**Kick-off memo: arc welding robot arm**

We sell robots to integrators, who build welding cells for small and medium metal shops. They are asking for a floor-standing six-axis arm for MIG and MAG welding that carries its own wire feeder. Plan for 1,500 arms a year.

**What it must do**
- Carry 6 kg at the tool face, torch included, with its centre of mass up to 100 mm ahead of that face and 30 mm off its axis.
- Reach 1,437 mm from the base axis to the wrist centre with the torch pointing down.
- Swing 90° about the base in under 1 s, at full stretch and full load.
- Return to a taught point within ±0.1 mm.
- Weld once round a 200 mm pipe stub in one pass, with overlap.
- Weld at 350 A and 80 % duty with 1.2 mm wire, two shifts a day.
- Leave no slack torch cable near the work, where fixtures catch it.

**What it must fit**
- Our present cabinet: 200 V three-phase servo outputs, 24 V brake supply and stop circuit, through two 42-pin size 10B connectors. Welding current comes on a 95–120 panel plug; gas and wire come separately. All connect at the rear.
- The cell's steel floor frame, with 400 x 400 mm free for the foot.
- At most 220 kg with feeder and torch, lifted in by crane.

**Conditions**
Spatter, fume and grinding dust. ISO 10218-1 applies. Customers must be able to change the torch cable without opening a gearbox.

**Cost**
Aim for a manufacturing cost of €9,000.

**Means**
We machine, fabricate, paint and assemble in house. Regional suppliers offer forgings, mouldings, pressings, castings of all kinds, gear cutting, extrusions, springs, electronics, cable assemblies and catalogue drives.

**Design reasoning**

**What the load asks of the joints**

I call the axes J1 to J6 from the floor up. The worst holding case is the arm stretched level with the payload 225 mm beyond J5: 125 mm to the tool face and 100 mm to the load's centre. My mass estimates are 15 kg for the lower arm, 28 kg for the elbow with drives and feeder, 10 kg for the forearm and 3 kg for the wrist. About J2 that gives 9.81 × (15×0.29 + 28×0.66 + 10×1.04 + 3×1.30 + 6×1.48) = 451 N m. About J3 the same sum gives 141 N m.

The reach follows from the links. From J1 to J2 is 160 mm forward, the lower arm is 580 mm, and J5 lies 640 mm ahead of J3 and 210 mm above it. The J6 line passes 24 mm from J5. With the torch down these add up: 160 + 580 + √(640² + 210²) + 24 = 1,437.6 mm.

**Holding the arm up without a balancer**

A spring or gas balancer would relieve J2, but it adds cost and a moving part behind the arm. A 1,600 W motor gives 5.1 N m × 121 = 617 N m before losses and about 520 N m after them. That covers 451 N m continuously, and the cycloidal reducer is rated at 600 N m. So there is no balancer. The brake holds 8 × 121 = 968 N m.

J3 gets a 750 W motor on a 121:1 reducer: 2.4 × 121 = 290 N m, about 230 N m after losses, against 141 N m. Both motors sit on their joint's axis and drive the reducer directly.

**A hollow base joint**

Cables, gas and wire must pass J1. Outside it, they would need a loop that sweeps 340° round the foot. I use a hollow reducer with a 55 mm bore through its cable tube, and move the motor 99 mm aside. Gears of 28 and 104 teeth and the 32.54:1 reducer make 121:1, so J1 takes the same 750 W motor as J3.

The stretched, loaded arm has about 64 kg m² of inertia, and motor rotor, centre gear and reducer input add some 11 kg m² through their ratios. A peak of 680 N m accelerates the whole at 9.1 rad/s². At 225°/s, a 90° swing takes 1.57/3.93 + 3.93/9.1 = 0.83 s.

Gear play is reduced by the reducer behind it. Two teeth thinned by 0.06 mm each, at 78 mm radius, leave 0.12/78/32.54 × 1,437 = 0.07 mm at the wrist.

**Where the torch cable runs**

A cable looped over the forearm is cheap, but it catches in fixtures and winds round the wrist in a full-turn weld. I therefore keep the J4 axis free. J4 is a hollow strain wave reducer with a 40 mm cable tube, its 150 W motor beside it. The forearm's beam lies wholly to the right of the axis. The cable leaves J4, runs along the beam's open side inside a steel hoop, and enters a hollow tool flange, also of 40 mm bore. A rotary union in the torch handle takes up the rotation of J6.

**A last joint with a hole through it**

A coaxial hollow reducer at J6 would be bulky: the J4 unit, which has such a bore, is 138 mm across, while the wrist ring is 102 mm. A 1:1 bevel pair round the bore would send the full 30 N m peak down the shaft through J5. In an 8 mm shaft that is 16 × 30,000/(π × 8³) = 298 MPa.

A hypoid pair of 2 and 44 teeth puts a 22:1 reduction at the flange itself. The shaft then carries 30/22 × 24/34 = 0.96 N m, or about 1.5 N m with the hypoid's losses. The pinion lies parallel to J5, so plain spur gears of 24, 41 and 34 teeth reach it. The price is thrust: 30/22 = 1.36 N m on a thread of 8 mm lead makes 2π × 1.36/0.008 = 1.1 kN. Two preloaded angular-contact bearings take it, in a cartridge. With the radial load of the overhung pinion, I estimate some 2 kN on the front one at peak, still to be tested.

The J5 and J6 motors, 100 W each, sit in a hump near the elbow and drive through toothed belts, which keeps 1.4 kg off the wrist. J5 needs 13.6 N m for the payload and 1.8 N m for the wrist, against 18 N m rated. J4 is worst off with the wrist bent up: payload and wrist need 15.1 N m, and the hump with its motors above the axis about 2 more. At a right angle to these, the beam to its right needs about 6, and a load 30 mm off-centre to the same side 1.8. Together that is √(17.1² + 7.8²) = 18.8 N m. With spur gears of 27 and 73 teeth J4 would be rated at 18 and fall 0.8 short. On the same centres, 23 and 77 teeth give 18 × 3.35/2.70 = 22.3 N m, for a J4 that turns a fifth slower. J6 needs 1.8 N m of 11 to hold the off-centre load; the rest accelerates the torch.

**Iron below, aluminium above**

Weight below J2 costs no holding torque, so the base is grey iron and the turret ductile iron. In iron, with the same walls, lower arm and elbow housing would each weigh 2.6 times as much, and together use up J2's margin of 69 N m. Lower arm, elbow housing, forearm and wrist body are A356, heat treated to T6.

At 1,500 a year a pattern and cores pay back quickly. Pressure dies for these hollow shapes would not, and milling from solid wastes most of the block. Sand casting asks for draft, 2 mm of stock on machined faces, and windows through which the cores are held and emptied. The domed covers and the hub caps are gravity die cast. Flat covers are laser-cut steel.

With the arm upright, J2's peak of 1,500 N m and the arm's push of about 1.6 kN, 324 mm above the deck, put some 2,000 N m on the base. The J1 reducer's main bearings carry the same moment, which is still to be checked against their rating. The eight M10 bolts under that reducer, on a 120 mm circle, see up to 4 × 2,000/(8 × 0.12) = 8.3 kN each. They pass through a 16 mm deck that joins the base's drum all round. Four M16 bolts on a 300 mm square hold the foot to its plate, which is welded to the cell's frame.

**350 A across turning joints**

350 A at 80 % duty heats like 350 × √0.8 = 313 A. One thick cable resists twisting, so welding cable and torch cable each have six fine-stranded ropes of 16 mm²: 313/96 = 3.3 A/mm². At J1 the moving bundles have 444 to 474 mm between clamps to spread ±170° of twist. Power and control run in separate sleeves under a guide strip on the lower arm; the welding cable runs on top of it.

At the feeder, a brass block joins both cables. A laminate plate and bushes insulate it from the frame. The torch handle is laminate tube.

The block is live at up to 36 V. If it were bare, a spanner between it and the earthed arm would draw an arc. A cover bent from 3 mm polycarbonate therefore stands over block, lug, pin and the torch cable's rear fitting, held to the feeder's frame by two screws. It goes on from above, so it has a slot under the welding cable. Behind this slot a polycarbonate angle, glued to the block, covers its right side to 10 mm below the lug, and its underside.

**Stops, brakes and connections**

Every joint motor has a brake. J1 ends on a steel fin between rubber pads, bolted to the iron base, so the connector box takes no impact. J2 has rubber buffers. A shock sensor under the torch opens the stop circuit. The rear box carries the cabinet's connectors on a sloping plate, with gas and wire inlets below. A battery board behind its own cover keeps the encoders counting with the power off.

**Assembly and service**

The J1 reducer is bolted into the turret from below, and the turret goes onto the base on an open stand. J2, the lower arm, the complete elbow, the forearm and the wrist follow. Then come belts, feeder, torch, harnesses and covers. The base plate goes on last.

A key through the grease plugs' holes in the lower arm's hubs reaches the J2 and J3 input screws, so those motors come out with the arm in place. The arm must be propped first, since the brake leaves with the motor. To change the torch cable, the power block's cover comes off first. The cable's 24 mm rear pin passes both 40 mm bores.

**Check against the brief**

- Payload: met at J2 to J6 by calculation, with estimated masses. J4 needs about 18.8 N m of its 22.3 to hold the load with the wrist bent up.
- Reach: met, 1,437.6 mm.
- 90° swing: 0.83 s calculated; to be tested.
- Repeatability: to be tested. The hypoid is the weak spot, since its play reaches the torch unreduced: the drawn 0.12 mm at 33 mm radius makes 0.38 mm at the contact tip, 104 mm off the axis. The shim must cut it well below 0.06 mm, which alone would use up the ±0.1 mm.
- Pipe stub: met. The path worked out for a 220 mm stub turns J6 from −192° to +209°, within ±400°.
- 350 A at 80 %: conductors are sized for it; heating and twist life to be tested. Tip and liner suit 1.2 mm wire. The neck's maker must confirm this duty, and gear and bearing life over two shifts a day must be worked out.
- No slack torch cable: met along the forearm by the route and the hoop. How far the cable bows out at the wrist as J5 straightens is to be tested.
- Cabinet connections: the plugs fit, with 38 power and 25 signal cores in two 42-pin sockets. The memo lists no 42 V for the feed motor; the cabinet must be checked for it.
- Foot: met, 360 x 360 mm. The connector box overhangs it by 169 mm at the rear, 38 mm above the frame.
- Mass: met by estimate, 196 kg, with two M10 eye bolts on the turret for the crane. DIN 580 allows 230 kg on each, pulled straight up; a pose that hangs stably is still to be found.
- Dust and spatter: seals and covers are provided; to be tested.
- ISO 10218-1: to be assessed. J3 to J6 have no end stops and rely on the controller's limits. The standard asks for a means of fitting adjustable stops on J1; its fin is fixed, so this must be added.
- Torch cable change: met; no gearbox is opened.
- Cost: not costed; quotes and shop hours have yet to be set against the €9,000. Sand castings, catalogue drives, shared motor sizes and the missing balancer serve it.

Two hazards stay open, and one trade-off remains. The power block's cover is open below, where gas hose and sensor wires come in, so pin and cable fitting are bare underneath. On their left it has no skirt: there the elbow housing's earthed flange stands 8 mm from them, and a tool pushed up from below could bridge the two. Under the welding cable, the slot leaves the top 10 mm of the block's right side and the first 9 mm of the pin within a tool's reach. The cover must get a floor, a left skirt and a flap at the slot before release; even then, the welding source must be off before a tool is used there. Only 1.6 mm of laminate separates the handle's dowels from the live union, so the holes' depth needs a tolerance and each handle an insulation test. The hollow flange has its own hole pattern, so other tools need an adapter.

design.py (build123d, millimetres) builds the pieces and their assembly, and ends with product, the parts list, where each made piece names the folder of its shop programs. Its other words: bodies: what moves as one, the first standing still; joins: how the copies of a body hold; joints: a tree, each at 0 in the pose drawn; couples: gears, screws, belts and cables; cables: drawn only; order: each copy with the way it comes from, and how far; show: about six seconds of the product at work; stands: false if it is held, hung or bolted down; mounted: what a wall, door or bench holds; yearly: how many are made in a year; spec: the ratings, loads, sizes and flows of such a product; drives: what moves each axis; tools: tool points with their payload; harnesses: wires and cables with their ends, holds and runs, cut to length; tolerances: datums, sizes and fits that matter, by piece. Part 1 of 5:

FILE: design.py
"""Six-axis arc welding robot, 6 kg, 1,437 mm reach, with the torch cable through the arm.

Each link has its own frame, on its joint: x forward, y to the left, z up, with the lower arm upright and the forearm level.
"""
from dataclasses import dataclass, replace
from functools import cache
from math import acos, asin, atan2, cos, degrees, hypot, pi, radians, sin, tan

from build123d import *


UP, DOWN, LEFT, RIGHT, FORE, AFT = (Vector(v) for v in ((0, 0, 1), (0, 0, -1), (0, 1, 0), (0, -1, 0), (1, 0, 0), (-1, 0, 0)))

# ---- Axes
PLATE_THICK = 20
SHOULDER_AHEAD, SHOULDER_HIGH = 160, 420
ARM_LONG = 580
ELBOW_RISE = 210
FOREARM_LONG = 640
WRIST_OFFSET, FLANGE_AHEAD = 24, 125
POSE = {"J1": 0, "J2": -38, "J3": 6, "J4": 0, "J5": 90, "J6": 0}
RANGE = {"J1": (-170, 170), "J2": (-90, 155), "J3": (-180, 85), "J4": (-190, 190), "J5": (-110, 130), "J6": (-400, 400)}

# ---- Shop sizes
STOCK = 2  # on the machined faces of castings
DRAFT = 1.5
SHEET, HEAVY_SHEET = 2, 4
LEAD_IN = 0.5
SEAL_CONE = 25  # degrees to the axis
PLAY = 0.05  # between the turning parts of a bought unit
SLIP, EASE, TIGHT = 0.01, 0.04, 0.01  # on the radius: off a small spigot, off a large one, in a press fit
DRAW_GAP = 0.2  # left beside a bearing ring, so that the screws clamp the ring
PITCH = {3: 0.5, 4: 0.7, 5: 0.8, 6: 1, 8: 1.25, 10: 1.5, 12: 1.5, 16: 2, 18: 1, 20: 1.5}  # M12, M18 and M20 are fine threads
CLEAR = {3: 3.4, 4: 4.5, 5: 5.5, 6: 6.6, 8: 9, 10: 11, 16: 18}
CAP_HEAD = {3: (5.5, 2.5), 4: (7, 3), 5: (8.5, 4), 6: (10, 5), 8: (13, 6), 10: (16, 8), 16: (24, 14)}  # ISO 4762: head, key
BUTTON_HEAD = {3: (5.7, 2), 4: (7.6, 2.5), 5: (9.5, 3), 6: (10.5, 4)}  # ISO 7380: head, key
KEYS = {3: (1.2, 1.4), 6: (2.5, 2.8), 8: (3, 3.3)}  # DIN 6885, by width: how far the key stands out of its shaft, depth of the hub's keyway
DOWEL = 4


def frame(origin, way, across=None):
    """The place whose z runs along way and whose x along across."""
    return Plane(origin, across or (LEFT if abs(Vector(way).X) > 0.5 else FORE), way).location


def point(place, *xyz):
    return (place * Pos(*xyz)).position


def heading(place, way):
    return point(place, *way) - place.position


def polar(radius, angle):
    return radius * cos(radians(angle)), radius * sin(radians(angle))


def ring(circle, count, z, first=0):
    """Evenly spaced spots on a bolt circle."""
    return [(*polar(circle / 2, first + 360 * k / count), z) for k in range(count)]


def oblong(u0, u1, v0, v1, radius=0):
    return [(u0, v0, radius), (u1, v0, radius), (u1, v1, radius), (u0, v1, radius)]


def inset(corners, by, least=1):
    """The corners (u, v, radius) of an anticlockwise outline, moved inward."""
    moved = []
    for before, (u, v, radius), after in zip(corners[-1:] + corners[:-1], corners, corners[1:] + corners[:1]):
        into, out = (Vector(u, v) - Vector(before[:2])).normalized(), (Vector(after[:2]) - Vector(u, v)).normalized()
        shift = UP.cross(into + out) * (by / (1 + into.dot(out)))
        moved.append((u + shift.X, v + shift.Y, radius and max(radius - (by if into.cross(out).Z > 0 else -by), least)))
    return moved


@dataclass(frozen=True)
class Cut:
    """A machined feature. It starts at each of spots and goes depth deep; way points out of the metal.

    face: all above the spot; pocket: within corners; seat: round; bore: round, H7; fit: a bore with a lead-in; lead-in, spot face, hole, ream, tap: as named.
    """
    kind: str
    way: Vector
    spots: list
    d: float = 0
    depth: float = 0
    beyond: float = 0  # the tap drill's depth under a blind thread
    corners: list = None
    bare: bool = False  # a hole that nothing covers: its mouth is deburred with a countersink

    def moved(self, place):
        return replace(self, way=heading(place, self.way), spots=[point(place, *s) for s in self.spots])


@dataclass(frozen=True)
class Screws:
    """A set of screws: spots lie on the tapped face or on the nuts, way points to the heads, grip is the thickness that they clamp."""
    m: int
    length: float
    grip: float
    way: Vector
    spots: list
    standard: str = "ISO4762"
    moved = Cut.moved

    def above(self, height):
        return [Vector(s) + self.way * height for s in self.spots]

    def tapped(self, through=0):
        blind = self.length - self.grip + 2 * PITCH[self.m]
        return Cut("tap", self.way, self.spots, self.m, through or blind, 0 if through else 2 * PITCH[self.m])

    def clear(self):
        return Cut("hole", self.way, self.above(self.grip), CLEAR[self.m], self.grip)

    def sunk(self, d, depth):
        return Cut("seat", self.way, self.above(self.grip + depth), d, depth)

    def spot_faced(self, d):
        return replace(self.sunk(d, STOCK), kind="spot face")

    def places(self, place):
        return [place * Plane(s, z_dir=self.way).location for s in self.above(self.grip)]


@dataclass(frozen=True)
class Motor:
    """An AC servo with brake and absolute encoder: flange on z = 0, shaft toward -z, sockets on +x."""
    square: float
    length: float
    pilot: float
    circle: float
    screw: int
    flange: float
    shaft: float
    shaft_long: float
    key: int
    encoder: float  # length of its cap
    mouth: float  # z of the sockets' mouths
    socket: float
    plug_way: int = -1  # along z

    def screws(self, length):
        return Screws(self.screw, length, self.flange, UP, ring(self.circle, 4, 0, 45))

    def socket_at(self, side):
        return self.square / 2 + self.socket / 2 + 1, side * (self.socket / 2 + 3), self.mouth


@dataclass(frozen=True)
class Reducer:
    """A reducer with its own output bearing: output face on z = 0, input toward +z. Sections are (radius, z)."""
    case: list
    output: list
    input: list
    case_bolts: Screws
    output_bolts: Screws
    case_ring: float = 0  # bores of the O-rings, each inside its bolt circle
    output_ring: float = 0


def flanged(bore, body, z0, z1, flange, f0, f1):
    spigot = body / 2 - EASE
    return [(bore / 2, z0), (spigot, z0), (spigot, f0), (flange / 2, f0), (flange / 2, f1), (spigot, f1), (spigot, z1), (bore / 2, z1)]


# ---- Motors
MOTOR_1600 = Motor(130, 165, 110, 145, 8, 12, 22, 55, 8, 45, 135, 24)
MOTOR_750 = Motor(80, 148, 70, 90, 5, 8, 19, 35, 6, 28, 124, 22)
MOTOR_150 = Motor(40, 112, 30, 46, 3, 5, 8, 25, 3, 25, 62, 10, 1)
MOTOR_100 = Motor(40, 105, 30, 46, 3, 5, 8, 25, 3, 25, 62, 10, 1)

# ---- Reducers
J1 = Reducer(case=flanged(140, 182, 6, 68, 222, 38, 56),
             output=[(31, 0), (75 - EASE, 0), (75 - EASE, 14), (82, 14), (82, 60), (75, 60), (75, 68), (31, 68)],
             input=[(31, 14), (42, 14), (42, 28), (48, 28), (48, 46), (42, 46), (42, 61), (52, 61), (52, 70), (35, 70), (35, 66), (31, 66)],
             case_bolts=Screws(8, 30, 18, DOWN, ring(204, 8, 56, 22.5)),
             output_bolts=Screws(10, 30, 16, DOWN, ring(120, 8, 0, 22.5)), case_ring=186, output_ring=80)
J2 = Reducer(case=flanged(120, 156, 10, 62, 188, 20, 38),
             output=[(9, 0), (64 - EASE, 0), (64 - EASE, 16), (70, 16), (70, 56), (64, 56), (64, 66), (9, 66)],
             input=[(6, 8), (16, 8), (16, 22), (24, 22), (24, 48), (20, 48), (20, 72), (11, 72), (11, 31), (3.3, 31), (3.3, 21), (6, 21)],
             case_bolts=Screws(8, 30, 18, DOWN, ring(173, 12, 38, 15)),
             output_bolts=Screws(10, 30, 14, DOWN, ring(102, 12, 0, 15)), case_ring=157, output_ring=80)
J3 = Reducer(case=flanged(84, 112, 9, 58, 140, 18, 32),
             output=[(8, 0), (46 - EASE, 0), (46 - EASE, 14), (51, 14), (51, 52), (46, 52), (46, 62), (8, 62)],
             input=[(5.5, 8), (13, 8), (13, 22), (19, 22), (19, 46), (16, 46), (16, 70), (9.5, 70), (9.5, 43), (3.3, 43), (3.3, 33), (5.5, 33)],
             case_bolts=Screws(6, 25, 14, DOWN, ring(128, 12, 32, 15)),
             output_bolts=Screws(8, 25, 11, DOWN, ring(70, 8, 0, 22.5)), case_ring=114, output_ring=50)
J4 = Reducer(case=flanged(56.1, 112, 4, 60, 138, 28, 40),
             output=[(27, 0), (44 - EASE, 0), (44 - EASE, 8), (49, 8), (49, 20), (41, 20), (41, 56), (39.5, 56), (39.5, 20), (22, 20), (22, 2), (27, 2)],
             input=[(24.5, 24), (28, 24), (28, 44), (39.4, 44), (39.4, 55), (28, 55), (28, 61), (35, 61), (35, 68), (26.5, 68), (26.5, 65), (24.5, 65)],
             case_bolts=Screws(5, 20, 12, DOWN, ring(126, 8, 40, 22.5)),
             output_bolts=Screws(6, 25, 13, DOWN, ring(70, 8, 0, 22.5)), case_ring=113)
J5 = Reducer(case=flanged(22.1, 62, 5, 34, 79, 22, 29),
             output=[(6, 0), (24 - EASE, 0), (24 - EASE, 8), (27, 8), (27, 14), (21.5, 14), (21.5, 30), (20.5, 30), (20.5, 14), (6, 14)],
             input=[(4.5, 16), (11, 16), (11, 22), (20.4, 22), (20.4, 29), (11, 29), (11, 34.5), (13, 34.5), (13, 36), (11, 36), (11, 47), (8 - TIGHT / 2, 47), (8 - TIGHT / 2, 42),
                    (6, 42), (6, 40), (4.5, 40)],  # an anvil reaches its back through the output's wider bore
             case_bolts=Screws(4, 16, 7, UP, ring(70, 6, 22)),
             output_bolts=Screws(4, 16, 8, DOWN, ring(38, 8, 0, 22.5)))
O_CORD, O_GROOVE, O_DEEP = 2, 2.6, 1.5
J1_MOUNT = Pos(0, 0, 96)
J2_MOUNT = frame((0, -68, 0), LEFT)
J3_MOUNT = frame((0, -80, 0), LEFT)
J4_MOUNT = frame((246, 0, 0), AFT)
J5_MOUNT = frame((0, -58, 0), RIGHT)
AT_SHOULDER, AT_ELBOW = Pos(SHOULDER_AHEAD, 0, SHOULDER_HIGH), Pos(0, 0, ARM_LONG)
AT_ROLL, AT_WRIST = Pos(0, 0, ELBOW_RISE), Pos(FOREARM_LONG, 0, 0)

# ---- Gear and belt stages
J1_MODULE, J1_PINION_TEETH, J1_GEAR_TEETH, J1_RATIO = 1.5, 28, 104, 32.54
J2_RATIO = J3_RATIO = 121
MODULE, J4_PINION_TEETH, J4_GEAR_TEETH, J4_RATIO = 1, 23, 77, 30
BELT_PITCH, BELT_WIDE, MOTOR_PULLEY_TEETH, WRIST_PULLEY_TEETH, J5_RATIO = 5, 9, 15, 24, 50
GROOVE_DEEP, GROOVE_ROOT, GROOVE_MOUTH = 2.16, (1.45, 1.6), (1.8, 0.45)  # HTD 5M, ISO 13050: half width and corner radius
J6_SHAFT_TEETH, J6_IDLER_TEETH, J6_GEAR_TEETH, J6_RATIO = 24, 41, 34, 22
# The hypoid pinion has a left-hand thread; a groove lies on its +x at HYPOID_START. The wheel's teeth are that thread's envelope.
HYPOID_STARTS, HYPOID_LEAD, HYPOID_LAND, HYPOID_FLANKS = 2, 8, 1, (30, 10)
HYPOID_TIP, HYPOID_WORKING, HYPOID_CLEARANCE, HYPOID_FACE = 7, 2, 0.3, (30, 35.5)
HYPOID_START, HYPOID_END, HYPOID_SHANK, SHIM = -51, -48, 10, 0.5
BACKLASH = 0.06
J1_CENTRES = J1_MODULE * (J1_PINION_TEETH + J1_GEAR_TEETH) / 2
J4_CENTRES = MODULE * (J4_PINION_TEETH + J4_GEAR_TEETH) / 2
IDLER_AHEAD = MODULE * (J6_SHAFT_TEETH + J6_IDLER_TEETH) / 2
HYPOID_AHEAD = IDLER_AHEAD + MODULE * (J6_IDLER_TEETH + J6_GEAR_TEETH) / 2
WRIST_MOTOR_HIGH = 73
J1_MOTOR = frame((0, J1_CENTRES, 200), UP, AFT)
J2_MOTOR = AT_SHOULDER * frame((0, 18, 0), LEFT, DOWN)
J3_MOTOR = frame((0, -2, 0), LEFT)
J4_MOTOR = AT_ROLL * frame((156, J4_CENTRES, 0), AFT, DOWN)
J5_MOTOR = frame((340, -80, WRIST_MOTOR_HIGH), LEFT)
J6_MOTOR = frame((281, -93, WRIST_MOTOR_HIGH), LEFT)

# ---- Base and connector box
PLATE_SQUARE, FOOT_SQUARE, FOOT_HIGH, ANCHOR_SQUARE = 360, 340, 24, 300
RELIEF_WIDE, RELIEF_HIGH = 208, 9
DRUM_RADIUS, DRUM_HIGH, DRUM_WALL = 168, 175, 15
TUNNEL_HALF, TUNNEL_HIGH = 128, 170
TUNNEL_CEILING = 78  # level with the underside of the deck, which joins the drum all round
BOX_FRONT, BOX_REAR, BOX_HALF, BOX_LOW, BOX_HIGH, BOX_WALL = -FOOT_SQUARE / 2, -348, 156, 18, 167, 5
SLOPE_ANGLE, SLOPE_LONG = 60, 130
SLOPE_RUN, SLOPE_RISE = polar(SLOPE_LONG, SLOPE_ANGLE)
SLOPE = frame((BOX_REAR + SLOPE_RUN / 2, 0, BOX_HIGH - SLOPE_RISE / 2), (-SLOPE_RISE, 0, SLOPE_RUN), RIGHT)  # x to the right, y up the slope
SOCKET_SPOTS = {"Control": (-68, 0), "Power": (-10, 0)}
WELD_SOCKET_SPOT, WELD_SOCKET_HOLE, WELD_SOCKET_KEY, WELD_SOCKET_BACK = (100, 20), 30.5, 5, 5
BULKHEAD_SHANK = 20
SILL_HIGH, SILL_LEAN = BOX_HIGH - SLOPE_RISE - BOX_LOW, 1  # the wall under the slope
GAS_INLET, WIRE_INLET = (frame((BOX_REAR - SILL_LEAN / 2, y, BOX_LOW + SILL_HIGH / 2), (-SILL_HIGH, 0, SILL_LEAN), RIGHT) for y in (62, -16))
HATCH_MIDDLE, HATCH_WIDE, HATCH_LONG = -120, 50, 122
BOARD_WIDE, BOARD_LONG, BOARD_THICK, STANDOFF_HIGH = 38, 90, 1.6, 8
BOARD_HOLES = [(x, y) for x in (-14, 14) for y in (-40, 40)]
DATA_PAIRS = [(f"E{axis}_A", f"E{axis}_B") for axis in range(1, 7)]
SCREENS = ("FG", "FG")
BOARD_PINS = {plug: [pin for pair in pairs for pin in pair] for plug, pairs in (
    ("J1", [*DATA_PAIRS[2::-1], ("+5V", "GND"), SCREENS, *DATA_PAIRS[:2:-1]]),  # to the control socket
    ("J2", [*[SCREENS] * 2, *[("+5V", "GND")] * 3, *[("VBAT", "GND")] * 3, *DATA_PAIRS[:3]]),  # to the main axes
    ("J3", [*DATA_PAIRS[3:], *[("VBAT", "GND")] * 3, *[("+5V", "GND")] * 3, *[SCREENS] * 2]))}  # to the wrist
ANCHORS = Screws(16, 45, FOOT_HIGH + 3, UP, [(x * ANCHOR_SQUARE / 2, y * ANCHOR_SQUARE / 2, 0) for x in (-1, 1) for y in (-1, 1)])
BOX_SCREWS = Screws(6, 20, 8, AFT, [(BOX_FRONT, y, z) for y in (-114, 114) for z in (82, 136)])
BOX_FLANGE, BOX_BOSS = 7, 14  # the screws bear on faced bosses inside the box's front wall
EARTH_SCREW = Screws(6, 20, BOX_SCREWS.grip, AFT, [(BOX_FRONT, -114, 110)])
PANEL_EARTH, PANEL_WASHER = Screws(4, 14, SHEET, UP, [(50, 10, 0)], "ISO7380"), 0.8
PANEL_SCREWS = Screws(4, 8, SHEET, UP, [(x, y, 0) for x in (-88, 28, 144) for y in (-56, 56)], "ISO7380")
HATCH_SCREWS = Screws(4, 10, 2 * SHEET, UP, [(HATCH_MIDDLE, y, 0) for y in (-56, 56)], "ISO7380")
SOCKET_HOLES = [(x, y) for x in (-16, 16) for y in (-41.5, 41.5)]  # size 10B housings
SOCKET_FLANGE = 5
SOCKET_SCREWS = Screws(4, 14, SOCKET_FLANGE + SHEET, UP, [(u + x, v + y, 0) for u, v in SOCKET_SPOTS.values() for x, y in SOCKET_HOLES], "ISO7380")
TUBE_SCREWS = Screws(4, 10, 3, DOWN, ring(74, 4, 80, 45))
BLANKING_SCREWS = Screws(4, 10, SHEET, UP, [(36, 0, 0), (64, 16, 0), (36, -26, 0), (66, -41, 0)], "ISO7380")  # shut the fixing holes of options
SLEEVE_LONG, SLEEVE_FLANGE = 10, 1  # the screws of the rubber buffers clamp steel sleeves
BUFFER_SCREWS = Screws(6, 20, SLEEVE_LONG + SLEEVE_FLANGE, UP, ring(40, 2, 0))
# The J1 stop is a steel fin between two rubber pads; its foot is bolted to a bracket of the base inside the box
STOP_REAR, STOP_FRONT, STOP_SEAT, STOP_TOP = -247, -185, 138, 201
STOP_HALF, STOP_FOOT_HALF, STOP_FOOT_THICK, STOP_BRACKET_LOW = 10, 40, 11, 100
STOP_SCREWS = Screws(10, 30, STOP_FOOT_THICK, UP, [(x, y, STOP_SEAT) for x in (STOP_REAR + 12, STOP_FRONT - 12) for y in (-28, 28)])
STOP_PAD_SCREW = replace(BUFFER_SCREWS, spots=[(0, 0, 0)])
STOP_PAD_SPOT = Vector(-222, 0, (BOX_HIGH + STOP_TOP + 1) / 2)
STOP_PADS = [frame(STOP_PAD_SPOT + LEFT * side * STOP_HALF, (0, side, tan(radians(DRAFT)))) for side in (1, -1)]

# ---- Zeroing: with an axis at 0, a pin passes a reamed hole in each of its two links; at J3 a gauge with two pins does
J1_ZERO, J2_ZERO, J4_ZERO, J5_ZERO, J6_ZERO = polar(158, 135), polar(102, 35), (-80, 0), (0, 36), polar(44, 90)
J3_ZERO = Vector(cos(radians(150)), 0, sin(radians(150)))

# ---- Turret
DISC_RADIUS, DISC_LOW, DISC_HIGH = 166, 178, 190
BELL_HIGH = 215  # the cables rest on a rounded mouth that turns with them, above the end of the J1 tube
CHEEK_RADIUS, CHEEK_RIGHT = 110, -50
TRAY_LOW, TRAY_HIGH, TRAY_RIGHT, TRAY_REAR, TRAY_FRONT, TRAY_WALL = 204, 270, -163, -117, 132, 10
TRAY = [(TRAY_REAR, TRAY_RIGHT, 3), (TRAY_FRONT, TRAY_RIGHT, 3), (TRAY_FRONT, -36, 3), (56, -36, 3), (56, 52, 6), (-160, 52, 8), (-174, -52, 165), (TRAY_REAR, -120, 6)]
EYE_POSTS = [(-30, -40, 343), (-30, 160, 317)]  # the left one ends under the collet nut that mills the J1 motor's pad
EYE_THREAD, EYE_SHANK, EYE_COLLAR, EYE_OUTSIDE, EYE_ROD = 10, 17, 25, 45, 10  # DIN 580
GUARD_WALL, GUARD_KNEE, GUARD_HIGH = 8, 245, 310  # the wall round the J1 motor leans out up to its knee
GUARD_FOOT, GUARD_RIM = [(-30, 160), (52, 154), (98, 128), (104, 106)], [(-30, 167), (64, 190), (110, 150), (112, 106)]
LID_SCREWS = Screws(4, 10, SHEET, UP, [(x, y, TRAY_HIGH) for x, y in ((-108, -158), (-45, -158), (127, -150), (-141, -79), (-160, 10), (-110, 47), (40, 47))])
SIDE_SCREWS = Screws(4, 8, SHEET, RIGHT, [(x, TRAY_RIGHT, z) for x in (-100, 30, 122) for z in (211, 262)], "ISO7380")
HOLDER_SPOT = Vector(0, 6, TRAY_HIGH + SHEET)
HOLDER_SCREWS = Screws(4, 14, 5 + SHEET, UP, [HOLDER_SPOT + Vector(x, 0, -SHEET) for x in (-24, 24)], "ISO7380")
FRONT_BUFFER = frame((TRAY_FRONT, -102, 252), FORE)
REAR_BUFFER_SPOT = (-45, -85, TRAY_HIGH + SHEET)

# ---- Lower arm. Rows: z, rear x, front x, inner y, outer y, radius of the outer edges,
# and the bevel of the rear inner edge, where the welding cable passes when the forearm is folded back
ARM_ROWS = [(-25, -92, 86, -55, -68, 6, 2), (20, -99, 86, -55, -92, 10, 2), (60, -104, 73, -55, -112, 13, 2), (100, -110, 55, -55, -125, 15, 4),
            (150, -117, 32, -57, -132, 16, 10), (210, -125, 15, -60, -132, 16, 20), (290, -132, 4, -64, -132, 16, 29), (370, -131, 3, -68, -132, 16, 29),
            (450, -125, 15, -71, -132, 16, 20), (510, -112, 35, -73, -127, 15, 8), (555, -90, 63, -73, -115, 11, 3), (600, -64, 70, -73, -94, 6, 2)]
CHANNEL_MIDDLE, CHANNEL_WIDE, CHANNEL_FLOOR, STRIP_FACE, ARM_WALL = -69, 46, -106, -141, 9
STRIP_PAD = oblong(CHANNEL_MIDDLE - 40, CHANNEL_MIDDLE + 40, 186, 442, 10)
ELBOW_RADIUS, SHOULDER_WEB, ELBOW_WEB = 76, -80, -90
ELBOW_DISHES = ((0, 8), (24, 20))  # round the elbow cap: how far behind the axis, and the fillet in which each horn meets the web
SHOULDER_CAP, ELBOW_CAP = (72, -82, 15), (56, -91, 13)  # radius, y of its seat, height
STRIP_SCREWS = Screws(5, 12, HEAVY_SHEET, RIGHT, [(CHANNEL_MIDDLE + x, STRIP_FACE, z) for x in (-31, 31) for z in (200, 330, 427)])
STRIP_CLAMP_HEIGHTS = (160, 526)
CAP_SCREW_CIRCLE = {"shoulder": 66, "elbow": 40}

# ---- Elbow housing
NECK_HALF, NECK_FRONT, NECK_WALL, FEEDER_PAD, PINION_BULGE = 50, 171, 7, 96, 86
NECK = [(62, -52, 4), (NECK_FRONT, 60, 8), (NECK_FRONT, 200, 8), (108, 200, 8), (9, FEEDER_PAD + STOCK, 8), (-48, FEEDER_PAD + STOCK, 8), (-48, 46, 8)]
ELBOW_COVER_FACE, ELBOW_COVER_DEEP, COVER_WALL = 28, 56, 3.5
ELBOW_COVER = [(86, 52, 14), (139, 100, 14), (139, 250, 14), (38, 250, 14), (38, 100, 14)]
ELBOW_COVER_SCREWS = Screws(4, 16, 9, LEFT, [(x, ELBOW_COVER_FACE, z) for x, z in ((49, 239), (128, 239), (129, 107))])
ELBOW_PLATE_SCREWS = Screws(4, 10, HEAVY_SHEET, FORE, [(NECK_FRONT + 1, y, z) for y in (-36, 36) for z in (76, 122)], "ISO7380")
BRACKET_SCREWS = Screws(6, 14, HEAVY_SHEET, UP, [(x, y, FEEDER_PAD) for x in (-34, -12) for y in (-28, 28)])
GLAND_SPOT = (138, -NECK_HALF - 2, 100)
GLAND_FLANGE = [(-24, -24, 6), (24, -24, 23), (24, 24, 6), (-24, 24, 23)]
GLAND_SCREWS = Screws(4, 10, 4, RIGHT, [Vector(GLAND_SPOT) + Vector(k, 0, k) for k in (-18, 18)])

# ---- Forearm
TIP_RADIUS, BEAM_FALL = 49, 10.5
COVER_FACE, COVER_DEEP, BEAM_INSIDE, NECK_INSIDE, BEAM_WALL = -104, 20, -48, -83, 5
TIP_CORNERS = [(FOREARM_LONG + u, v, TIP_RADIUS) for u, v in (polar(TIP_RADIUS * 2 ** 0.5, a - BEAM_FALL) for a in (-45, 45))]
BEAM_TOP, BEAM_KNEE = 104, 318
DECK_FACE, DECK_FROM, SOLID_FROM, RAIL_WIDE = -93, 392, 522, 14
BEAM = [(228, -42, 14), (308, -42, 20), (BEAM_KNEE, (FOREARM_LONG - BEAM_KNEE) * tan(radians(BEAM_FALL)) - TIP_RADIUS / cos(radians(BEAM_FALL)), 22), *TIP_CORNERS,
        (FOREARM_LONG - (BEAM_TOP - TIP_RADIUS / cos(radians(BEAM_FALL))) / tan(radians(BEAM_FALL)), BEAM_TOP, 120), (228, BEAM_TOP, 16)]
COVER_SCREWS = Screws(4, 16, 9, RIGHT, [(x, COVER_FACE, z) for x, z in ((236, -34), (338, 11), (514, -21), (684, -8), (524, 66), (377, 93.5), (237, 95))])
PLATE_GAUGE = 3
PLATE_SCREWS = Screws(4, 10, PLATE_GAUGE, DOWN, [(x, 35, 0) for x in (-12, 12)])  # about a wrist motor's flange
HUMP_FACE = 54
HUMP_SCREWS = Screws(4, 6, SHEET, LEFT, [(x, HUMP_FACE, 73.5) for x in (286, 375)], "ISO7380")
GROMMET_HOLE, WRIST_LEADS = Cut("hole", DOWN, [(312, 31, 46)], 28, 5), (12, 9.5)
HOOP_AHEAD, HOOP_LOW, HOOP_HIGH, HOOP_ROD, HOOP_FACE, HOOP_CROWN = 500, 4, 58, 10, -56, 34

# ---- Wrist
WRIST_OUTSIDE, WRIST_INSIDE, WRIST_RADIUS = -60, -33, 43
RING_RADIUS, RING_TOP, RING_END, CAP_RADIUS = 51, 59, 100, 25
CARTRIDGE_BORE, REAR_SEAL, WHEEL_RECESS, WHEEL_BACK = 37, 60.5, 83.5, 90 - SHIM
J6_AXIS = frame((0, 0, WRIST_OFFSET), FORE)
CARTRIDGE = frame((HYPOID_AHEAD, -68, 0), RIGHT)
RETAINER_SCREWS = Screws(4, 16, 9, UP, ring(89, 6, RING_END))
RING_GEAR_SCREWS = Screws(3, 12, 90 + DRAW_GAP - WHEEL_RECESS, DOWN, ring(53, 6, 90 + DRAW_GAP))
CARTRIDGE_SCREWS = Screws(3, 14, 7 + SHIM, UP, ring(43, 4, -SHIM, 45))
WRIST_PAD_SCREWS = Screws(4, 6, 0, RIGHT, [(x, WRIST_OUTSIDE - 1.5, z) for x, z in ((41, 52), (45, -26))])  # shut the threads for the user's brackets
WRIST_COVER_SCREWS = Screws(3, 8, SHEET, LEFT, [(x, WRIST_INSIDE, z) for x, z in ((-16, -28), (-16, 28), (50, -26), (50, 44))], "ISO7380")
TOOL_SCREWS = Screws(4, 12, 6, UP, ring(53, 6, FLANGE_AHEAD))
TOOL_DOWEL = ring(53, 1, FLANGE_AHEAD, 90)

# ---- Turned pieces, as sections (radius, z) on the axis of their unit

def tip_radius(teeth, module=MODULE):
    return module * (teeth + 2) / 2


def pulley_radius(teeth):
    return round(teeth * BELT_PITCH / (2 * pi) - 0.57, 2)  # HTD 5M


def stepped(outside, inside):
    """A section from the steps (diameter, from z, to z) of the outside and of the bore."""
    up, down = ([(d / 2, z) for d, *ends in steps for z in ends] for steps in (outside, inside))
    return up + down[::-1]


def coned(section, k, deep):
    """The section with a cone at its corner k, the first or last of the outside: it opens a seal's lip as the piece is pushed in."""
    (r, z), long = section[k], round(deep / tan(radians(SEAL_CONE)), 1)
    cone = [(r, z - long), (r - deep, z)] if k else [(r - deep, z), (r, z + long)]
    return section[:k] + cone + section[k + 1:]


J1_TUBE = coned(stepped([(84, -19, -16), (60 - 2 * SLIP, -16, 108)], [(55, -15, 108)]), 3, 1.5) + [(29.8, -19)]  # both cable tubes are flared where cables leave them
CENTRE_GEAR = stepped([(70 - 2 * SLIP, 67, 70), (2 * tip_radius(J1_GEAR_TEETH, J1_MODULE), 70, 82), (75, 82, 84), (70 + 2 * TIGHT, 84, 94)], [(62, 67, 94)])
J1_PINION = stepped([(2 * tip_radius(J1_PINION_TEETH, J1_MODULE), -35, -21), (34, -21, -10)], [(19, -35, -10)])
J4_TUBE = coned(stepped([(53.8, 0, 2), (44 - 2 * SLIP, 2, 96)], []), 3, 1) + [(20.5, 96), (20, 94.5), (20, 2.5), (21.4, 0)]
J4_GEAR = stepped([(53 - 2 * SLIP, 65.5, 68), (2 * tip_radius(J4_GEAR_TEETH), 68, 76)], [(49, 65.5, 76)])
J4_PINION = stepped([(2 * tip_radius(J4_PINION_TEETH), -23, -13), (18, -13, -5)], [(8, -23, -5)])
MOTOR_PULLEY = stepped([(2 * pulley_radius(MOTOR_PULLEY_TEETH), -25, -15), (28, -15, -13.5), (18, -13.5, -6)], [(8, -25, -6)])
J5_PULLEY = stepped([(2 * pulley_radius(WRIST_PULLEY_TEETH), 36, 47), (42, 47, 48.5)], [(22, 36, 48.5)])
J6_PULLEY = stepped([(10.4, 47, 49.5), (2 * pulley_radius(WRIST_PULLEY_TEETH), 49.5, 60), (42, 60, 61.5)], [(8, 47, 61.5)])
J6_SHAFT = stepped([(2 * tip_radius(J6_SHAFT_TEETH), -20.5, -12.5), (10.4, -12.5, -5), (8 - SLIP, -5, 61)], [(0, -20.5, 61)])
J6_IDLER = stepped([(2 * tip_radius(J6_IDLER_TEETH), -21, -13)], [(19, -21, -20), (22 - TIGHT, -20, -13)])
# The idler covers two J5 output bolts and goes on after them: its bearing's inner ring, which stands still, slides onto the pin behind a circlip.
IDLER_PIN = stepped([(8 - SLIP, -23, -13), (12, -13, -8), (8 + 3 * TIGHT, -8, 1.5)], [(0, -23, 1.5)])
CIRCLIP_AT, CIRCLIP_GROOVE, CIRCLIP_GROOVE_WIDE, CIRCLIP_THICK = -21, 7.6, 0.9, 0.8  # DIN 471 for an 8 mm shaft
PINION_BEARING, PINION_BEARINGS_AT, PRELOAD = (HYPOID_SHANK, 26, 8), (-21.5, -5), 0.02  # the spacer between the inner rings is so much short
J6_GEAR = stepped([(2 * tip_radius(J6_GEAR_TEETH), -30, -22.5), (15, -22.5, PINION_BEARINGS_AT[0])], [(HYPOID_SHANK, -30, PINION_BEARINGS_AT[0])])
PINION_NUT, HYPOID_TURN = (3, 8.5), 180 / J6_GEAR_TEETH
CARTRIDGE_RIB = PINION_BEARINGS_AT[0] + PINION_BEARING[2], PINION_BEARINGS_AT[1]
BEARING_CARTRIDGE = stepped([(CARTRIDGE_BORE - 2 * SLIP, PINION_BEARINGS_AT[0], 0), (2 * CAP_RADIUS, 0, 3)],
                            [(PINION_BEARING[1], PINION_BEARINGS_AT[0], CARTRIDGE_RIB[0]), (22, *CARTRIDGE_RIB), (PINION_BEARING[1], CARTRIDGE_RIB[1], 3)])
CARTRIDGE_CAP = [(10, 3), (CAP_RADIUS, 3), (CAP_RADIUS, 7), (16, 7), (16, 9), (12, 12), (0, 12), (0, 10), (10, 10)]
TOOL_FLANGE = coned(stepped([(46 - 2 * SLIP, RING_TOP, 90 + DRAW_GAP), (60, 90 + DRAW_GAP, 98), (65 - 2 * SLIP, 98, FLANGE_AHEAD)], [(40, RING_TOP, FLANGE_AHEAD)]), 0, 1)
RETAINER = stepped([(76 - 2 * EASE, 98, RING_END + DRAW_GAP), (100, RING_END + DRAW_GAP, 116)], [(71, 98, 109), (75, 109, 116)])
CONDUIT_HOLDER = [(7, -4), (9.8, -4), (9.8, 0), (30, 0), (30, 5), (17, 5), (17, 46), (11, 56), (7, 56)]
CENTRE_GEAR_SCREWS = Screws(5, 12, 6, UP, ring(90, 6, 70))
J4_GEAR_SCREWS = Screws(3, 12, 8, UP, ring(62, 4, 68, 45))
INPUT_TAPS = {"J1": [CENTRE_GEAR_SCREWS.tapped(9)], "J4": [J4_GEAR_SCREWS.tapped(7)]}
INPUT_SCREWS = {"J2": Screws(6, 20, 10, DOWN, [(0, 0, -MOTOR_1600.shaft_long)]), "J3": Screws(6, 20, 10, DOWN, [(0, 0, -MOTOR_750.shaft_long)])}


def set_screw(m, shaft, key, z):
    """A set screw whose tip bears on the key of a shaft."""
    long = max(m, 4)
    return Screws(m, long, 0, FORE, [(shaft / 2 + KEYS[key][0] + long, 0, z)], "ISO4026")


def grease_plug(spot, way, m=8):
    """Shuts the outlet of a grease room, across from its nipple."""
    return Screws(m, m, 0, way, [spot], "ISO4026")


J1_PLUG, J4_PLUG = grease_plug((0, DRUM_RADIUS - 1, 87), LEFT, 10), grease_plug((172, PINION_BULGE, ELBOW_RISE), LEFT)
WRIST_PLUGS = {"inlet": grease_plug((78, RING_RADIUS + 4, WRIST_OFFSET), LEFT), "outlet": grease_plug((-WRIST_RADIUS, -42, 0), AFT)}
# Through these two a key reaches the input screws, so that the J2 and J3 motors come out with the arm in place.
J2_PLUG, J3_PLUG = grease_plug((0, SHOULDER_CAP[1], 0), RIGHT), grease_plug((0, ELBOW_CAP[1], ARM_LONG), RIGHT)
J1_PINION_SCREW, J4_PINION_SCREW = set_screw(5, MOTOR_750.shaft, MOTOR_750.key, -15.5), set_screw(3, MOTOR_150.shaft, MOTOR_150.key, -9)
WRIST_KEY, J6_KEY_SPAN = 3, (50, 60)
MOTOR_PULLEY_SCREW, J5_PULLEY_SCREW, J6_PULLEY_SCREW = (set_screw(3, shaft, WRIST_KEY, z) for shaft, z in ((MOTOR_100.shaft, -9.5), (22, 39.5), (8, 55)))
PULLEYS = {"Motor pulley": (MOTOR_PULLEY, MOTOR_PULLEY_TEETH, MOTOR_PULLEY_SCREW), "J5 pulley": (J5_PULLEY, WRIST_PULLEY_TEETH, J5_PULLEY_SCREW),
           "J6 pulley": (J6_PULLEY, WRIST_PULLEY_TEETH, J6_PULLEY_SCREW)}

# ---- Feeder and torch
FEEDER_LOW = 130
FEEDER_SCREWS = Screws(6, 14, HEAVY_SHEET, DOWN, [(x, y, FEEDER_PAD + HEAVY_SHEET) for x in (-106, -86) for y in (-18, 28)])
BLOCK_REAR, BLOCK_FRONT, BLOCK_RIGHT, BLOCK_LEFT, BLOCK_LOW, BLOCK_HIGH = 3, 33, -30, 14, -23, 14
BUSH, BUSH_FLANGE = 7, 2  # a plate and two bushes insulate the power block from the feeder
POWER_BLOCK_SCREWS = Screws(5, 45, BLOCK_FRONT + BUSH_FLANGE, FORE, [(0, y, -16) for y in (-8, 8)])
LUG_SCREW = Screws(10, 20, 2, UP, [(21, -18, BLOCK_HIGH)])
LINER, LINER_BORE, LINER_HOLE, GAS_WAY, CABLE_THREAD, PIN_SHANK, PIN_HEAD, PIN_LONG = 4, 1.8, 4.1, 7, 18, 12, 24, 57
POWER_PIN = stepped([(PIN_SHANK - 4 * SLIP, BLOCK_REAR + 0.5, BLOCK_FRONT), (PIN_HEAD, BLOCK_FRONT, PIN_LONG)],
                    [(LINER_HOLE, BLOCK_REAR + 0.5, 37), (CABLE_THREAD - PITCH[CABLE_THREAD], 37, 44.9), (CABLE_THREAD, 45, PIN_LONG)])
FITTING_LONG = 10
PIN_GAS_PORT = Cut("tap", AFT, [(-PIN_HEAD / 2, 0, 41)], 5, 5)
PIN_SCREW = Screws(8, 8, 0, UP, [(14, 0, BLOCK_HIGH)], "ISO4026")
FEED_MOTOR_SCREWS = Screws(5, 20, 12, RIGHT, [(x, 22, z) for x, z in ((-98, -48), (-42, -48), (-75, 0))])
FEEDER_LID_SCREW = Screws(6, 12, 3, RIGHT, [(-26, -39, -56)], "ISO7380")
VALVE_SCREWS = Screws(4, 12, 6, DOWN, [(x, -50, -74) for x in (-128, -108)])
VALVE_PORTS = Cut("hole", FORE, [(-100, -52, z) for z in (-68, -57)], 3, 5)
FEEDER_REAR, KNOB_SPOTS = -174, [Vector(x, -4, 66) for x in (-7, -145)]
KNOB_TAP = Cut("tap", DOWN, [(0, 0, 0)], 8, 14)
# The power block's cover is an upturned channel; it leaves room for the feeder's knob, the welding cable and the elbow cover's flange
SHIELD_THICK, SHIELD_RIGHT, SHIELD_LEFT, SHIELD_LOW, SHIELD_HIGH = 3, -41, 25, -30, 56
BLOCK_COVER_SCREWS = Screws(4, 10, SHIELD_THICK, LEFT, [(-11, SHIELD_LEFT - SHIELD_THICK, z) for z in (2, 30)], "ISO7380")
BLOCK_COVER_CUTS = [BLOCK_COVER_SCREWS.clear(), Cut("hole", UP, [(*tuple(KNOB_SPOTS[0])[:2], SHIELD_HIGH)], 32, SHIELD_THICK),
                    Cut("pocket", RIGHT, [(0, SHIELD_RIGHT, 0)], depth=SHIELD_THICK, corners=oblong(12, 42, SHIELD_LOW - 10, 49, 6)),
                    Cut("pocket", LEFT, [(0, SHIELD_LEFT, 0)], depth=SHIELD_THICK, corners=oblong(36, 80, SHIELD_LOW - 10, 42.5))]
FEEDER_TAPS = [POWER_BLOCK_SCREWS.tapped(14), FEEDER_LID_SCREW.tapped(), BLOCK_COVER_SCREWS.tapped(), Cut("tap", AFT, [(FEEDER_REAR, 0, 0)], 12, 14),
               Cut("tap", DOWN, [(x, y, FEEDER_LOW - ELBOW_RISE) for x, y, _ in FEEDER_SCREWS.spots], 6, 10)]
INSULATOR_HIGH = FEEDER_LOW - FEEDER_PAD - HEAVY_SHEET
INSULATOR_TAP = Cut("tap", UP, [(0, 0, INSULATOR_HIGH)], 6, 12)
TORCH_ADAPTER = stepped([(100, -3, 14)], [(65, -3, 0), (40, 0, 6), (62, 6, 14)])
SENSOR_LOW = -50
TORCH_BRACKET = [(-8, -69, 2), (24, -69, 2), (34, -64, 7), (152, -64, 3), (152, -42, 2), (140, -42, 1), (140, SENSOR_LOW, 5.5), (26, SENSOR_LOW, 5.5), (26, -33, 2), (14, -33, 1), (14, -56, 5.5), (-8, -56, 2)]
TORCH_BRACKET_HALF = 17
TORCH_BRACKET_SCREWS = Screws(5, 20, 12, FORE, [(14, y, -39.5) for y in (-5, 5)])
BRACKET_DOWELS, SENSOR_DOWELS = [(14, y, -42) for y in (-12.5, 12.5)], [(x, 0, SENSOR_LOW) for x in (54, 126)]
SENSOR_SCREWS = Screws(5, 20, 14, DOWN, [(x, 0, SENSOR_LOW) for x in (66, 116)])
CLAMP_FROM, CLAMP_TO, CLAMP_HALF, CLAMP_LOW, HANDLE = 62, 138, 31, -32, 46
CLAMP_SCREWS = Screws(4, 45, 39, UP, [(x, y, CLAMP_LOW) for x in (76, 122) for y in (-27, 27)])
HANDLE_DOWELS = [(x, 0, CLAMP_LOW) for x in (70, 106)]  # through the clamp into the handle
HANDLE_DOWEL_DEEP = 3.4  # their holes are blind, so that laminate lies between them and the live swivel
SWIVEL_REAR, BODY_REAR, BODY_STEP, BODY_FRONT, HANDLE_FRONT = 10, 126, 148, 186, 200
TORCH_HANDLE = [(HANDLE / 2, 16), (HANDLE / 2, 172), (19, HANDLE_FRONT), *stepped([], [(36, 16, BODY_STEP), (24, BODY_STEP, HANDLE_FRONT)])]
BODY_SEAT, BODY_WALL = 24.08, (141, 152)
NECK_TUBE, NECK_SLEEVE, NECK_CORE, NECK_FROM, NECK_CORNER, NECK_BEND, NECK_ANGLE = 18, 14.5, 13, 156, 260, 60, 45
TORCH_BODY = stepped([(30, BODY_REAR, BODY_STEP), (BODY_SEAT, BODY_STEP, BODY_FRONT)],
                     [(CABLE_THREAD, BODY_REAR, 138), (CABLE_THREAD - PITCH[CABLE_THREAD], 138.1, BODY_WALL[0]), (LINER_HOLE, *BODY_WALL), (NECK_CORE + 0.05, BODY_WALL[1], BODY_FRONT)])
GAS_PORT = Cut("hole", DOWN, [(4.5, 0, BODY_WALL[0])], 3, BODY_WALL[1] - BODY_WALL[0])  # beside the liner, into the chamber behind the neck
NECK_FLAT = 6  # two set screws on this flat hold and clock the neck
NECK_SCREWS = Screws(5, 6, 0, DOWN, [(x, 0, -NECK_FLAT - 6) for x in (162, 176)], "ISO4026")
NOZZLE_AXIS = Pos(NECK_CORNER, 0, 0) * Rot(0, 90 + NECK_ANGLE, 0)
DIFFUSER_THREAD, NOZZLE_THREAD, UNDERCUT_WIDE, UNDERCUT_DEEP, TIP_FROM = 12, 18, 2.5, 1, 107
NOZZLE_SEAT = stepped([(21, 59, 72), (NOZZLE_THREAD, 72, 82)], [(NECK_TUBE, 59, 67), (NECK_SLEEVE, 67, 82)])
NECK_NOSE = 84, 96
DIFFUSER = stepped([(DIFFUSER_THREAD, 85, NECK_NOSE[1]), (NECK_SLEEVE, NECK_NOSE[1], 99), (12.5, 99, 115)], [(5, 85, 115)])
NOZZLE = [(10.5, 72), (10.5, 130), (10, 143), *stepped([], [(NOZZLE_THREAD, 72, 84), (NOZZLE_THREAD - PITCH[NOZZLE_THREAD], 84.1, 100.1), (16, 100.2, 143)])]

# ---- Harness clamps: bores (power, signal), reach from the fixing face to their middle, stud or tapped boss
CLAMP_WIDE, TRUNKS, SLEEVES, WELD_SLEEVE = 14, (22, 19), (17.5, 17), (17.5,)
CLAMP_KINDS = {"Base clamp": (TRUNKS, 53, True), "Base weld clamp": (WELD_SLEEVE, 53, True), "Turret clamp": ((20, 18), 53, True), "Turret weld clamp": (WELD_SLEEVE, 42, True),
               "Tray weld clamp": (WELD_SLEEVE, 26, True), "Trunk clamp": (TRUNKS, 53, True), "J2 lead clamp": ((10.5, 5), 32, True),
               "Shoulder clamp": (SLEEVES, 38, False), "Arm clamp": (SLEEVES, 18, False), "Arm weld clamp": (WELD_SLEEVE, 16, False)}
# Each: middle of the bore, way along the bundle, way to the fixing face
CLAMPS = {"Base clamp": [((-184, 14, STOP_BRACKET_LOW - 53), FORE, UP)], "Base weld clamp": [((-184, -24, STOP_BRACKET_LOW - 53), FORE, UP)],
          "Turret clamp": [((-116, -66, 243), Vector(1, -4, 0), DOWN)], "Turret weld clamp": [((-80, -34, 232), Vector(-1, -1, 0), DOWN)], "Tray weld clamp": [((88, -74, 216), FORE, DOWN)],
          "Trunk clamp": [((-88, 10, 243), Vector(-4, -1, 0), DOWN)], "J2 lead clamp": [((92, 18, 236), FORE, RIGHT)], "Shoulder clamp": [((62, -125, 237), Vector(1, 0, 1), RIGHT)],
          "Arm clamp": [((CHANNEL_MIDDLE, STRIP_FACE + CLAMP_KINDS["Arm clamp"][1], z), UP, RIGHT) for z in (176, 510)],
          "Arm weld clamp": [((CHANNEL_MIDDLE, STRIP_FACE - HEAVY_SHEET - CLAMP_KINDS["Arm weld clamp"][1], z), UP, LEFT) for z in STRIP_CLAMP_HEIGHTS]}
GASKET_THICK, GASKET_FITTED = 1, 0.8


def side_by_side(bores):
    """Where the bores of a clamp lie across it."""
    return [0] if len(bores) == 1 else [-(bores[1] + 1) / 2, (bores[0] + 1) / 2]


def clamp_screws(kind):
    """The screws or studs that fix the clamps of one kind."""
    _, reach, stud = CLAMP_KINDS[kind]
    way = CLAMPS[kind][0][2]
    spots = [Vector(middle) + way * reach for middle, _, _ in CLAMPS[kind]]
    grip = HEAVY_SHEET if kind.startswith("Arm") else SHEET
    return Screws(5, 6, 0, -way, spots) if stud else Screws(4, grip + 4, grip, way, spots, "ISO7380")


# ---- Sketches and features that many pieces share

def plane_at(axis, level):
    """The sketch plane square to an axis: (y, z) on "x", (x, z) on "y", (x, y) on "z"."""
    return {"x": Plane.YZ.offset(level), "y": Plane.XZ.offset(-level), "z": Plane.XY.offset(level)}[axis]


def outline(corners, axis="y", level=0):
    """A sketch through corners (u, v) or (u, v, radius)."""
    bends = []
    for before, corner, after in zip(corners[-1:] + corners[:-1], corners, corners[1:] + corners[:1]):
        at, radius = Vector(corner[:2]), corner[2] if len(corner) > 2 else 0
        back, on = (Vector(before[:2]) - at).normalized(), (Vector(after[:2]) - at).normalized()
        half = radians(back.get_angle(on)) / 2
        bends.append((at + back * radius / tan(half), at + (back + on).normalized() * radius * (1 / sin(half) - 1), at + on * radius / tan(half)) if radius else (at,))
    sides = []
    for bend, following in zip(bends, bends[1:] + bends[:1]):
        sides += [Edge.make_three_point_arc(*bend)] if len(bend) > 1 else []
        sides += [Edge.make_line(bend[-1], following[0])] if (bend[-1] - following[0]).length > 1e-6 else []
    return plane_at(axis, level) * Face(Wire(sides))


def pad(axis, start, end, corners, draft=0, edge=0):
    """An extrusion along an axis from start to end, with draft, and its far edge rounded."""
    way = {"x": FORE, "y": LEFT, "z": UP}[axis] * (1 if end > start else -1)
    with BuildPart(mode=Mode.PRIVATE) as solid:
        if draft:
            loft([outline(corners, axis, start), outline(inset(corners, abs(end - start) * tan(radians(draft))), axis, end)], ruled=True)
        else:
            extrude(outline(corners, axis, start), abs(end - start), dir=way)
        if edge:
            fillet(solid.faces().sort_by(Axis((0, 0, 0), way))[-1].edges(), edge)
    return solid.part


def barrel(origin, way, section):
    """A section (radius, distance along way[, corner radius]) revolved about a line."""
    with BuildPart(mode=Mode.PRIVATE) as solid:
        revolve(outline(section), Axis.Z)
    return frame(origin, way) * solid.part


def boss(origin, way, d, long, edge=0):
    return barrel(origin, way, [(0, 0), (d / 2, 0), (d / 2, long, edge), (0, long)])


def blend(solid, radius):
    """Adds a solid to the part that is being built, with a fillet where the two meet."""
    add(solid)
    fillet(edges(Select.NEW), radius)


def cutters(cuts):
    """The solids that a list of machined features takes away."""
    solids = []
    for cut in cuts:
        r, core = cut.d / 2, (cut.d - PITCH.get(cut.d, 0)) / 2
        if cut.kind == "face":
            solids.append(Solid.make_cylinder(900, 40, Plane(cut.spots[0], z_dir=cut.way)))
        elif cut.kind == "pocket":
            k = [abs(round(v)) for v in cut.way].index(1)
            top = tuple(cut.spots[0])[k]
            solids.append(pad("xyz"[k], top, top - tuple(cut.way)[k] * cut.depth, cut.corners))
        else:
            mouth = [(r + LEAD_IN, 0), (r, -LEAD_IN)] if cut.kind in ("fit", "lead-in") else [(r, 0)]
            floor = [(core, -cut.depth), (core, -cut.depth - cut.beyond)] if cut.beyond else []
            tool = barrel((0, 0, 0), UP, [(0, 0), *mouth, (r, -cut.depth), *floor, (0, -cut.depth - cut.beyond)])
            solids += [Plane(spot, z_dir=cut.way).location * tool for spot in cut.spots]
    return solids


def seat(place, way, z, d, depth, kind="seat"):
    """A round recess on the axis of a place."""
    return Cut(kind, way, [(0, 0, z)], d, depth).moved(place)


def lead_in(place, way, z, d):
    """The chamfer at the far end of a through fit."""
    return seat(place, way, z, d, 2 * LEAD_IN, "lead-in")


# ---- Base

BASE_DRAINS = Cut("hole", UP, ring(240, 4, 94, 45), 8, 16)
FOOT_PIN_HOLES = Cut("hole", DOWN, [(118 * side, -158 * side, 0) for side in (1, -1)], 8, FOOT_HIGH)  # the installer reams and pins them
# Spent grease gathers in a ring round the cable tube, under the J1 reducer, and leaves through the deck
J1_SUMP, GALLERY_STEP = seat(J1_MOUNT, UP, 0, 66, 8), 84
J1_GALLERY = [replace(J1_PLUG.tapped(), beyond=GALLERY_STEP - J1_PLUG.tapped().depth), Cut("hole", LEFT, J1_PLUG.above(-GALLERY_STEP), 7, 55)]
BASE_CUTS = [
    Cut("face", DOWN, [(0, 0, 0)]), seat(J1_MOUNT, DOWN, -20, 146, 4), J1.output_bolts.clear().moved(J1_MOUNT), TUBE_SCREWS.tapped(),
    Cut("face", UP, [(0, 0, DRUM_HIGH)]), seat(J1_MOUNT, UP, 8, 176, 4), seat(J1_MOUNT, UP, 4, 150, 4, "fit"),
    J1_SUMP, seat(J1_MOUNT, UP, -J1_SUMP.depth, 60, 9, "fit"), *J1_GALLERY,
    seat(J1_MOUNT, DOWN, -16, 60 + 2 * O_GROOVE, O_DEEP), lead_in(J1_MOUNT, DOWN, O_DEEP - 16, 60),
    Cut("hole", DOWN, ANCHORS.spots, CLEAR[16], FOOT_HIGH), FOOT_PIN_HOLES, BASE_DRAINS, BOX_SCREWS.tapped(), EARTH_SCREW.tapped(),
    Cut("pocket", UP, [(0, 0, STOP_SEAT + 3)], depth=3, corners=oblong(STOP_REAR - 16, STOP_FRONT + 2.5, -STOP_FOOT_HALF - 16, STOP_FOOT_HALF + 16, 10.5)), STOP_SCREWS.tapped(),
    Cut("ream", UP, [(*J1_ZERO, DRUM_HIGH)], 6, 10), clamp_screws("Base clamp").tapped(), clamp_screws("Base weld clamp").tapped()]

@cache
def base_body():
    top = DRUM_HIGH + STOCK
    with BuildPart() as body:
        add(pad("z", -STOCK, FOOT_HIGH, oblong(*[-FOOT_SQUARE / 2, FOOT_SQUARE / 2] * 2, 12), DRAFT, 2))
        blend(barrel((0, 0, 0), UP, [(0, 12), (DRUM_RADIUS, 12), (DRUM_RADIUS - 3, top), (0, top)]), 3)
        add(pad("x", BOX_FRONT, -80, [(-TUNNEL_HALF - 3, 12), (TUNNEL_HALF + 3, 12), (TUNNEL_HALF, TUNNEL_HIGH, 6), (-TUNNEL_HALF, TUNNEL_HIGH, 6)]))
        add(pad("y", -STOP_FOOT_HALF, STOP_FOOT_HALF, [(STOP_REAR, STOP_BRACKET_LOW, 3), (BOX_FRONT, STOP_BRACKET_LOW, 5), (BOX_FRONT, TUNNEL_CEILING), (BOX_FRONT + 5, TUNNEL_CEILING),
                                                       (BOX_FRONT + 5, STOP_SEAT + STOCK), (STOP_REAR, STOP_SEAT + STOCK)]))
        add(pad("y", -STOP_HALF, STOP_HALF, oblong(STOP_FRONT + 3, BOX_FRONT + 5, STOP_SEAT - 5, BOX_HIGH, 1)))  # fills the box's slot ahead of the stop
        for axis in "xy":
            extrude(outline(oblong(-RELIEF_WIDE / 2, RELIEF_WIDE / 2, -10, RELIEF_HIGH, 2), axis), FOOT_SQUARE, both=True, mode=Mode.SUBTRACT)
    return body.part


@cache
def base_room():
    """Cable room under the deck, reducer room over it, and the tunnel to the box."""
    wall = DRUM_RADIUS - DRUM_WALL
    with BuildPart() as room:
        revolve(outline([(0, -10), (wall, -10), (wall - 1, TUNNEL_CEILING, 6), (27, TUNNEL_CEILING), (27, 102), (84, 102), (86, 94, 3), (wall - 1, 94, 6), (wall - 3, 185), (0, 185)]), Axis.Z)
        add(pad("x", BOX_FRONT - 10, 0, oblong(-100, 100, 22, TUNNEL_CEILING, 10)))
    return room.part


def make_base():
    with BuildPart() as base:
        add(base_body())
        add(base_room(), mode=Mode.SUBTRACT)
        add(cutters(BASE_CUTS), mode=Mode.SUBTRACT)
    return base.part


BOX_PLAN = [(BOX_FRONT + 4, -TUNNEL_HALF, 0), (BOX_FRONT + 4, TUNNEL_HALF, 0), (BOX_FRONT - 26, BOX_HALF, 4), (BOX_REAR - 5, BOX_HALF, 0), (BOX_REAR - 5, -BOX_HALF, 0), (BOX_FRONT - 26, -BOX_HALF, 4)]
BOX_SIDE = [(BOX_FRONT + 20, BOX_LOW, 0), (BOX_FRONT + 20, BOX_HIGH, 0), (BOX_REAR + SLOPE_RUN, BOX_HIGH, 3), (BOX_REAR, BOX_HIGH - SLOPE_RISE, 3), (BOX_REAR - SILL_LEAN, BOX_LOW, 0)]
INLET_TAPS = [seat(place, UP, 0, m, BULKHEAD_SHANK, "tap") for place, m in ((GAS_INLET, 12), (WIRE_INLET, 20))]
BOX_SPOT_FACES = [screws.spot_faced(BOX_BOSS + 2) for screws in (BOX_SCREWS, EARTH_SCREW)]
BOX_CUTS = [*BOX_SPOT_FACES, BOX_SCREWS.clear(), EARTH_SCREW.clear(), PANEL_SCREWS.tapped(8).moved(SLOPE), HATCH_SCREWS.tapped(8).moved(SLOPE), *INLET_TAPS]
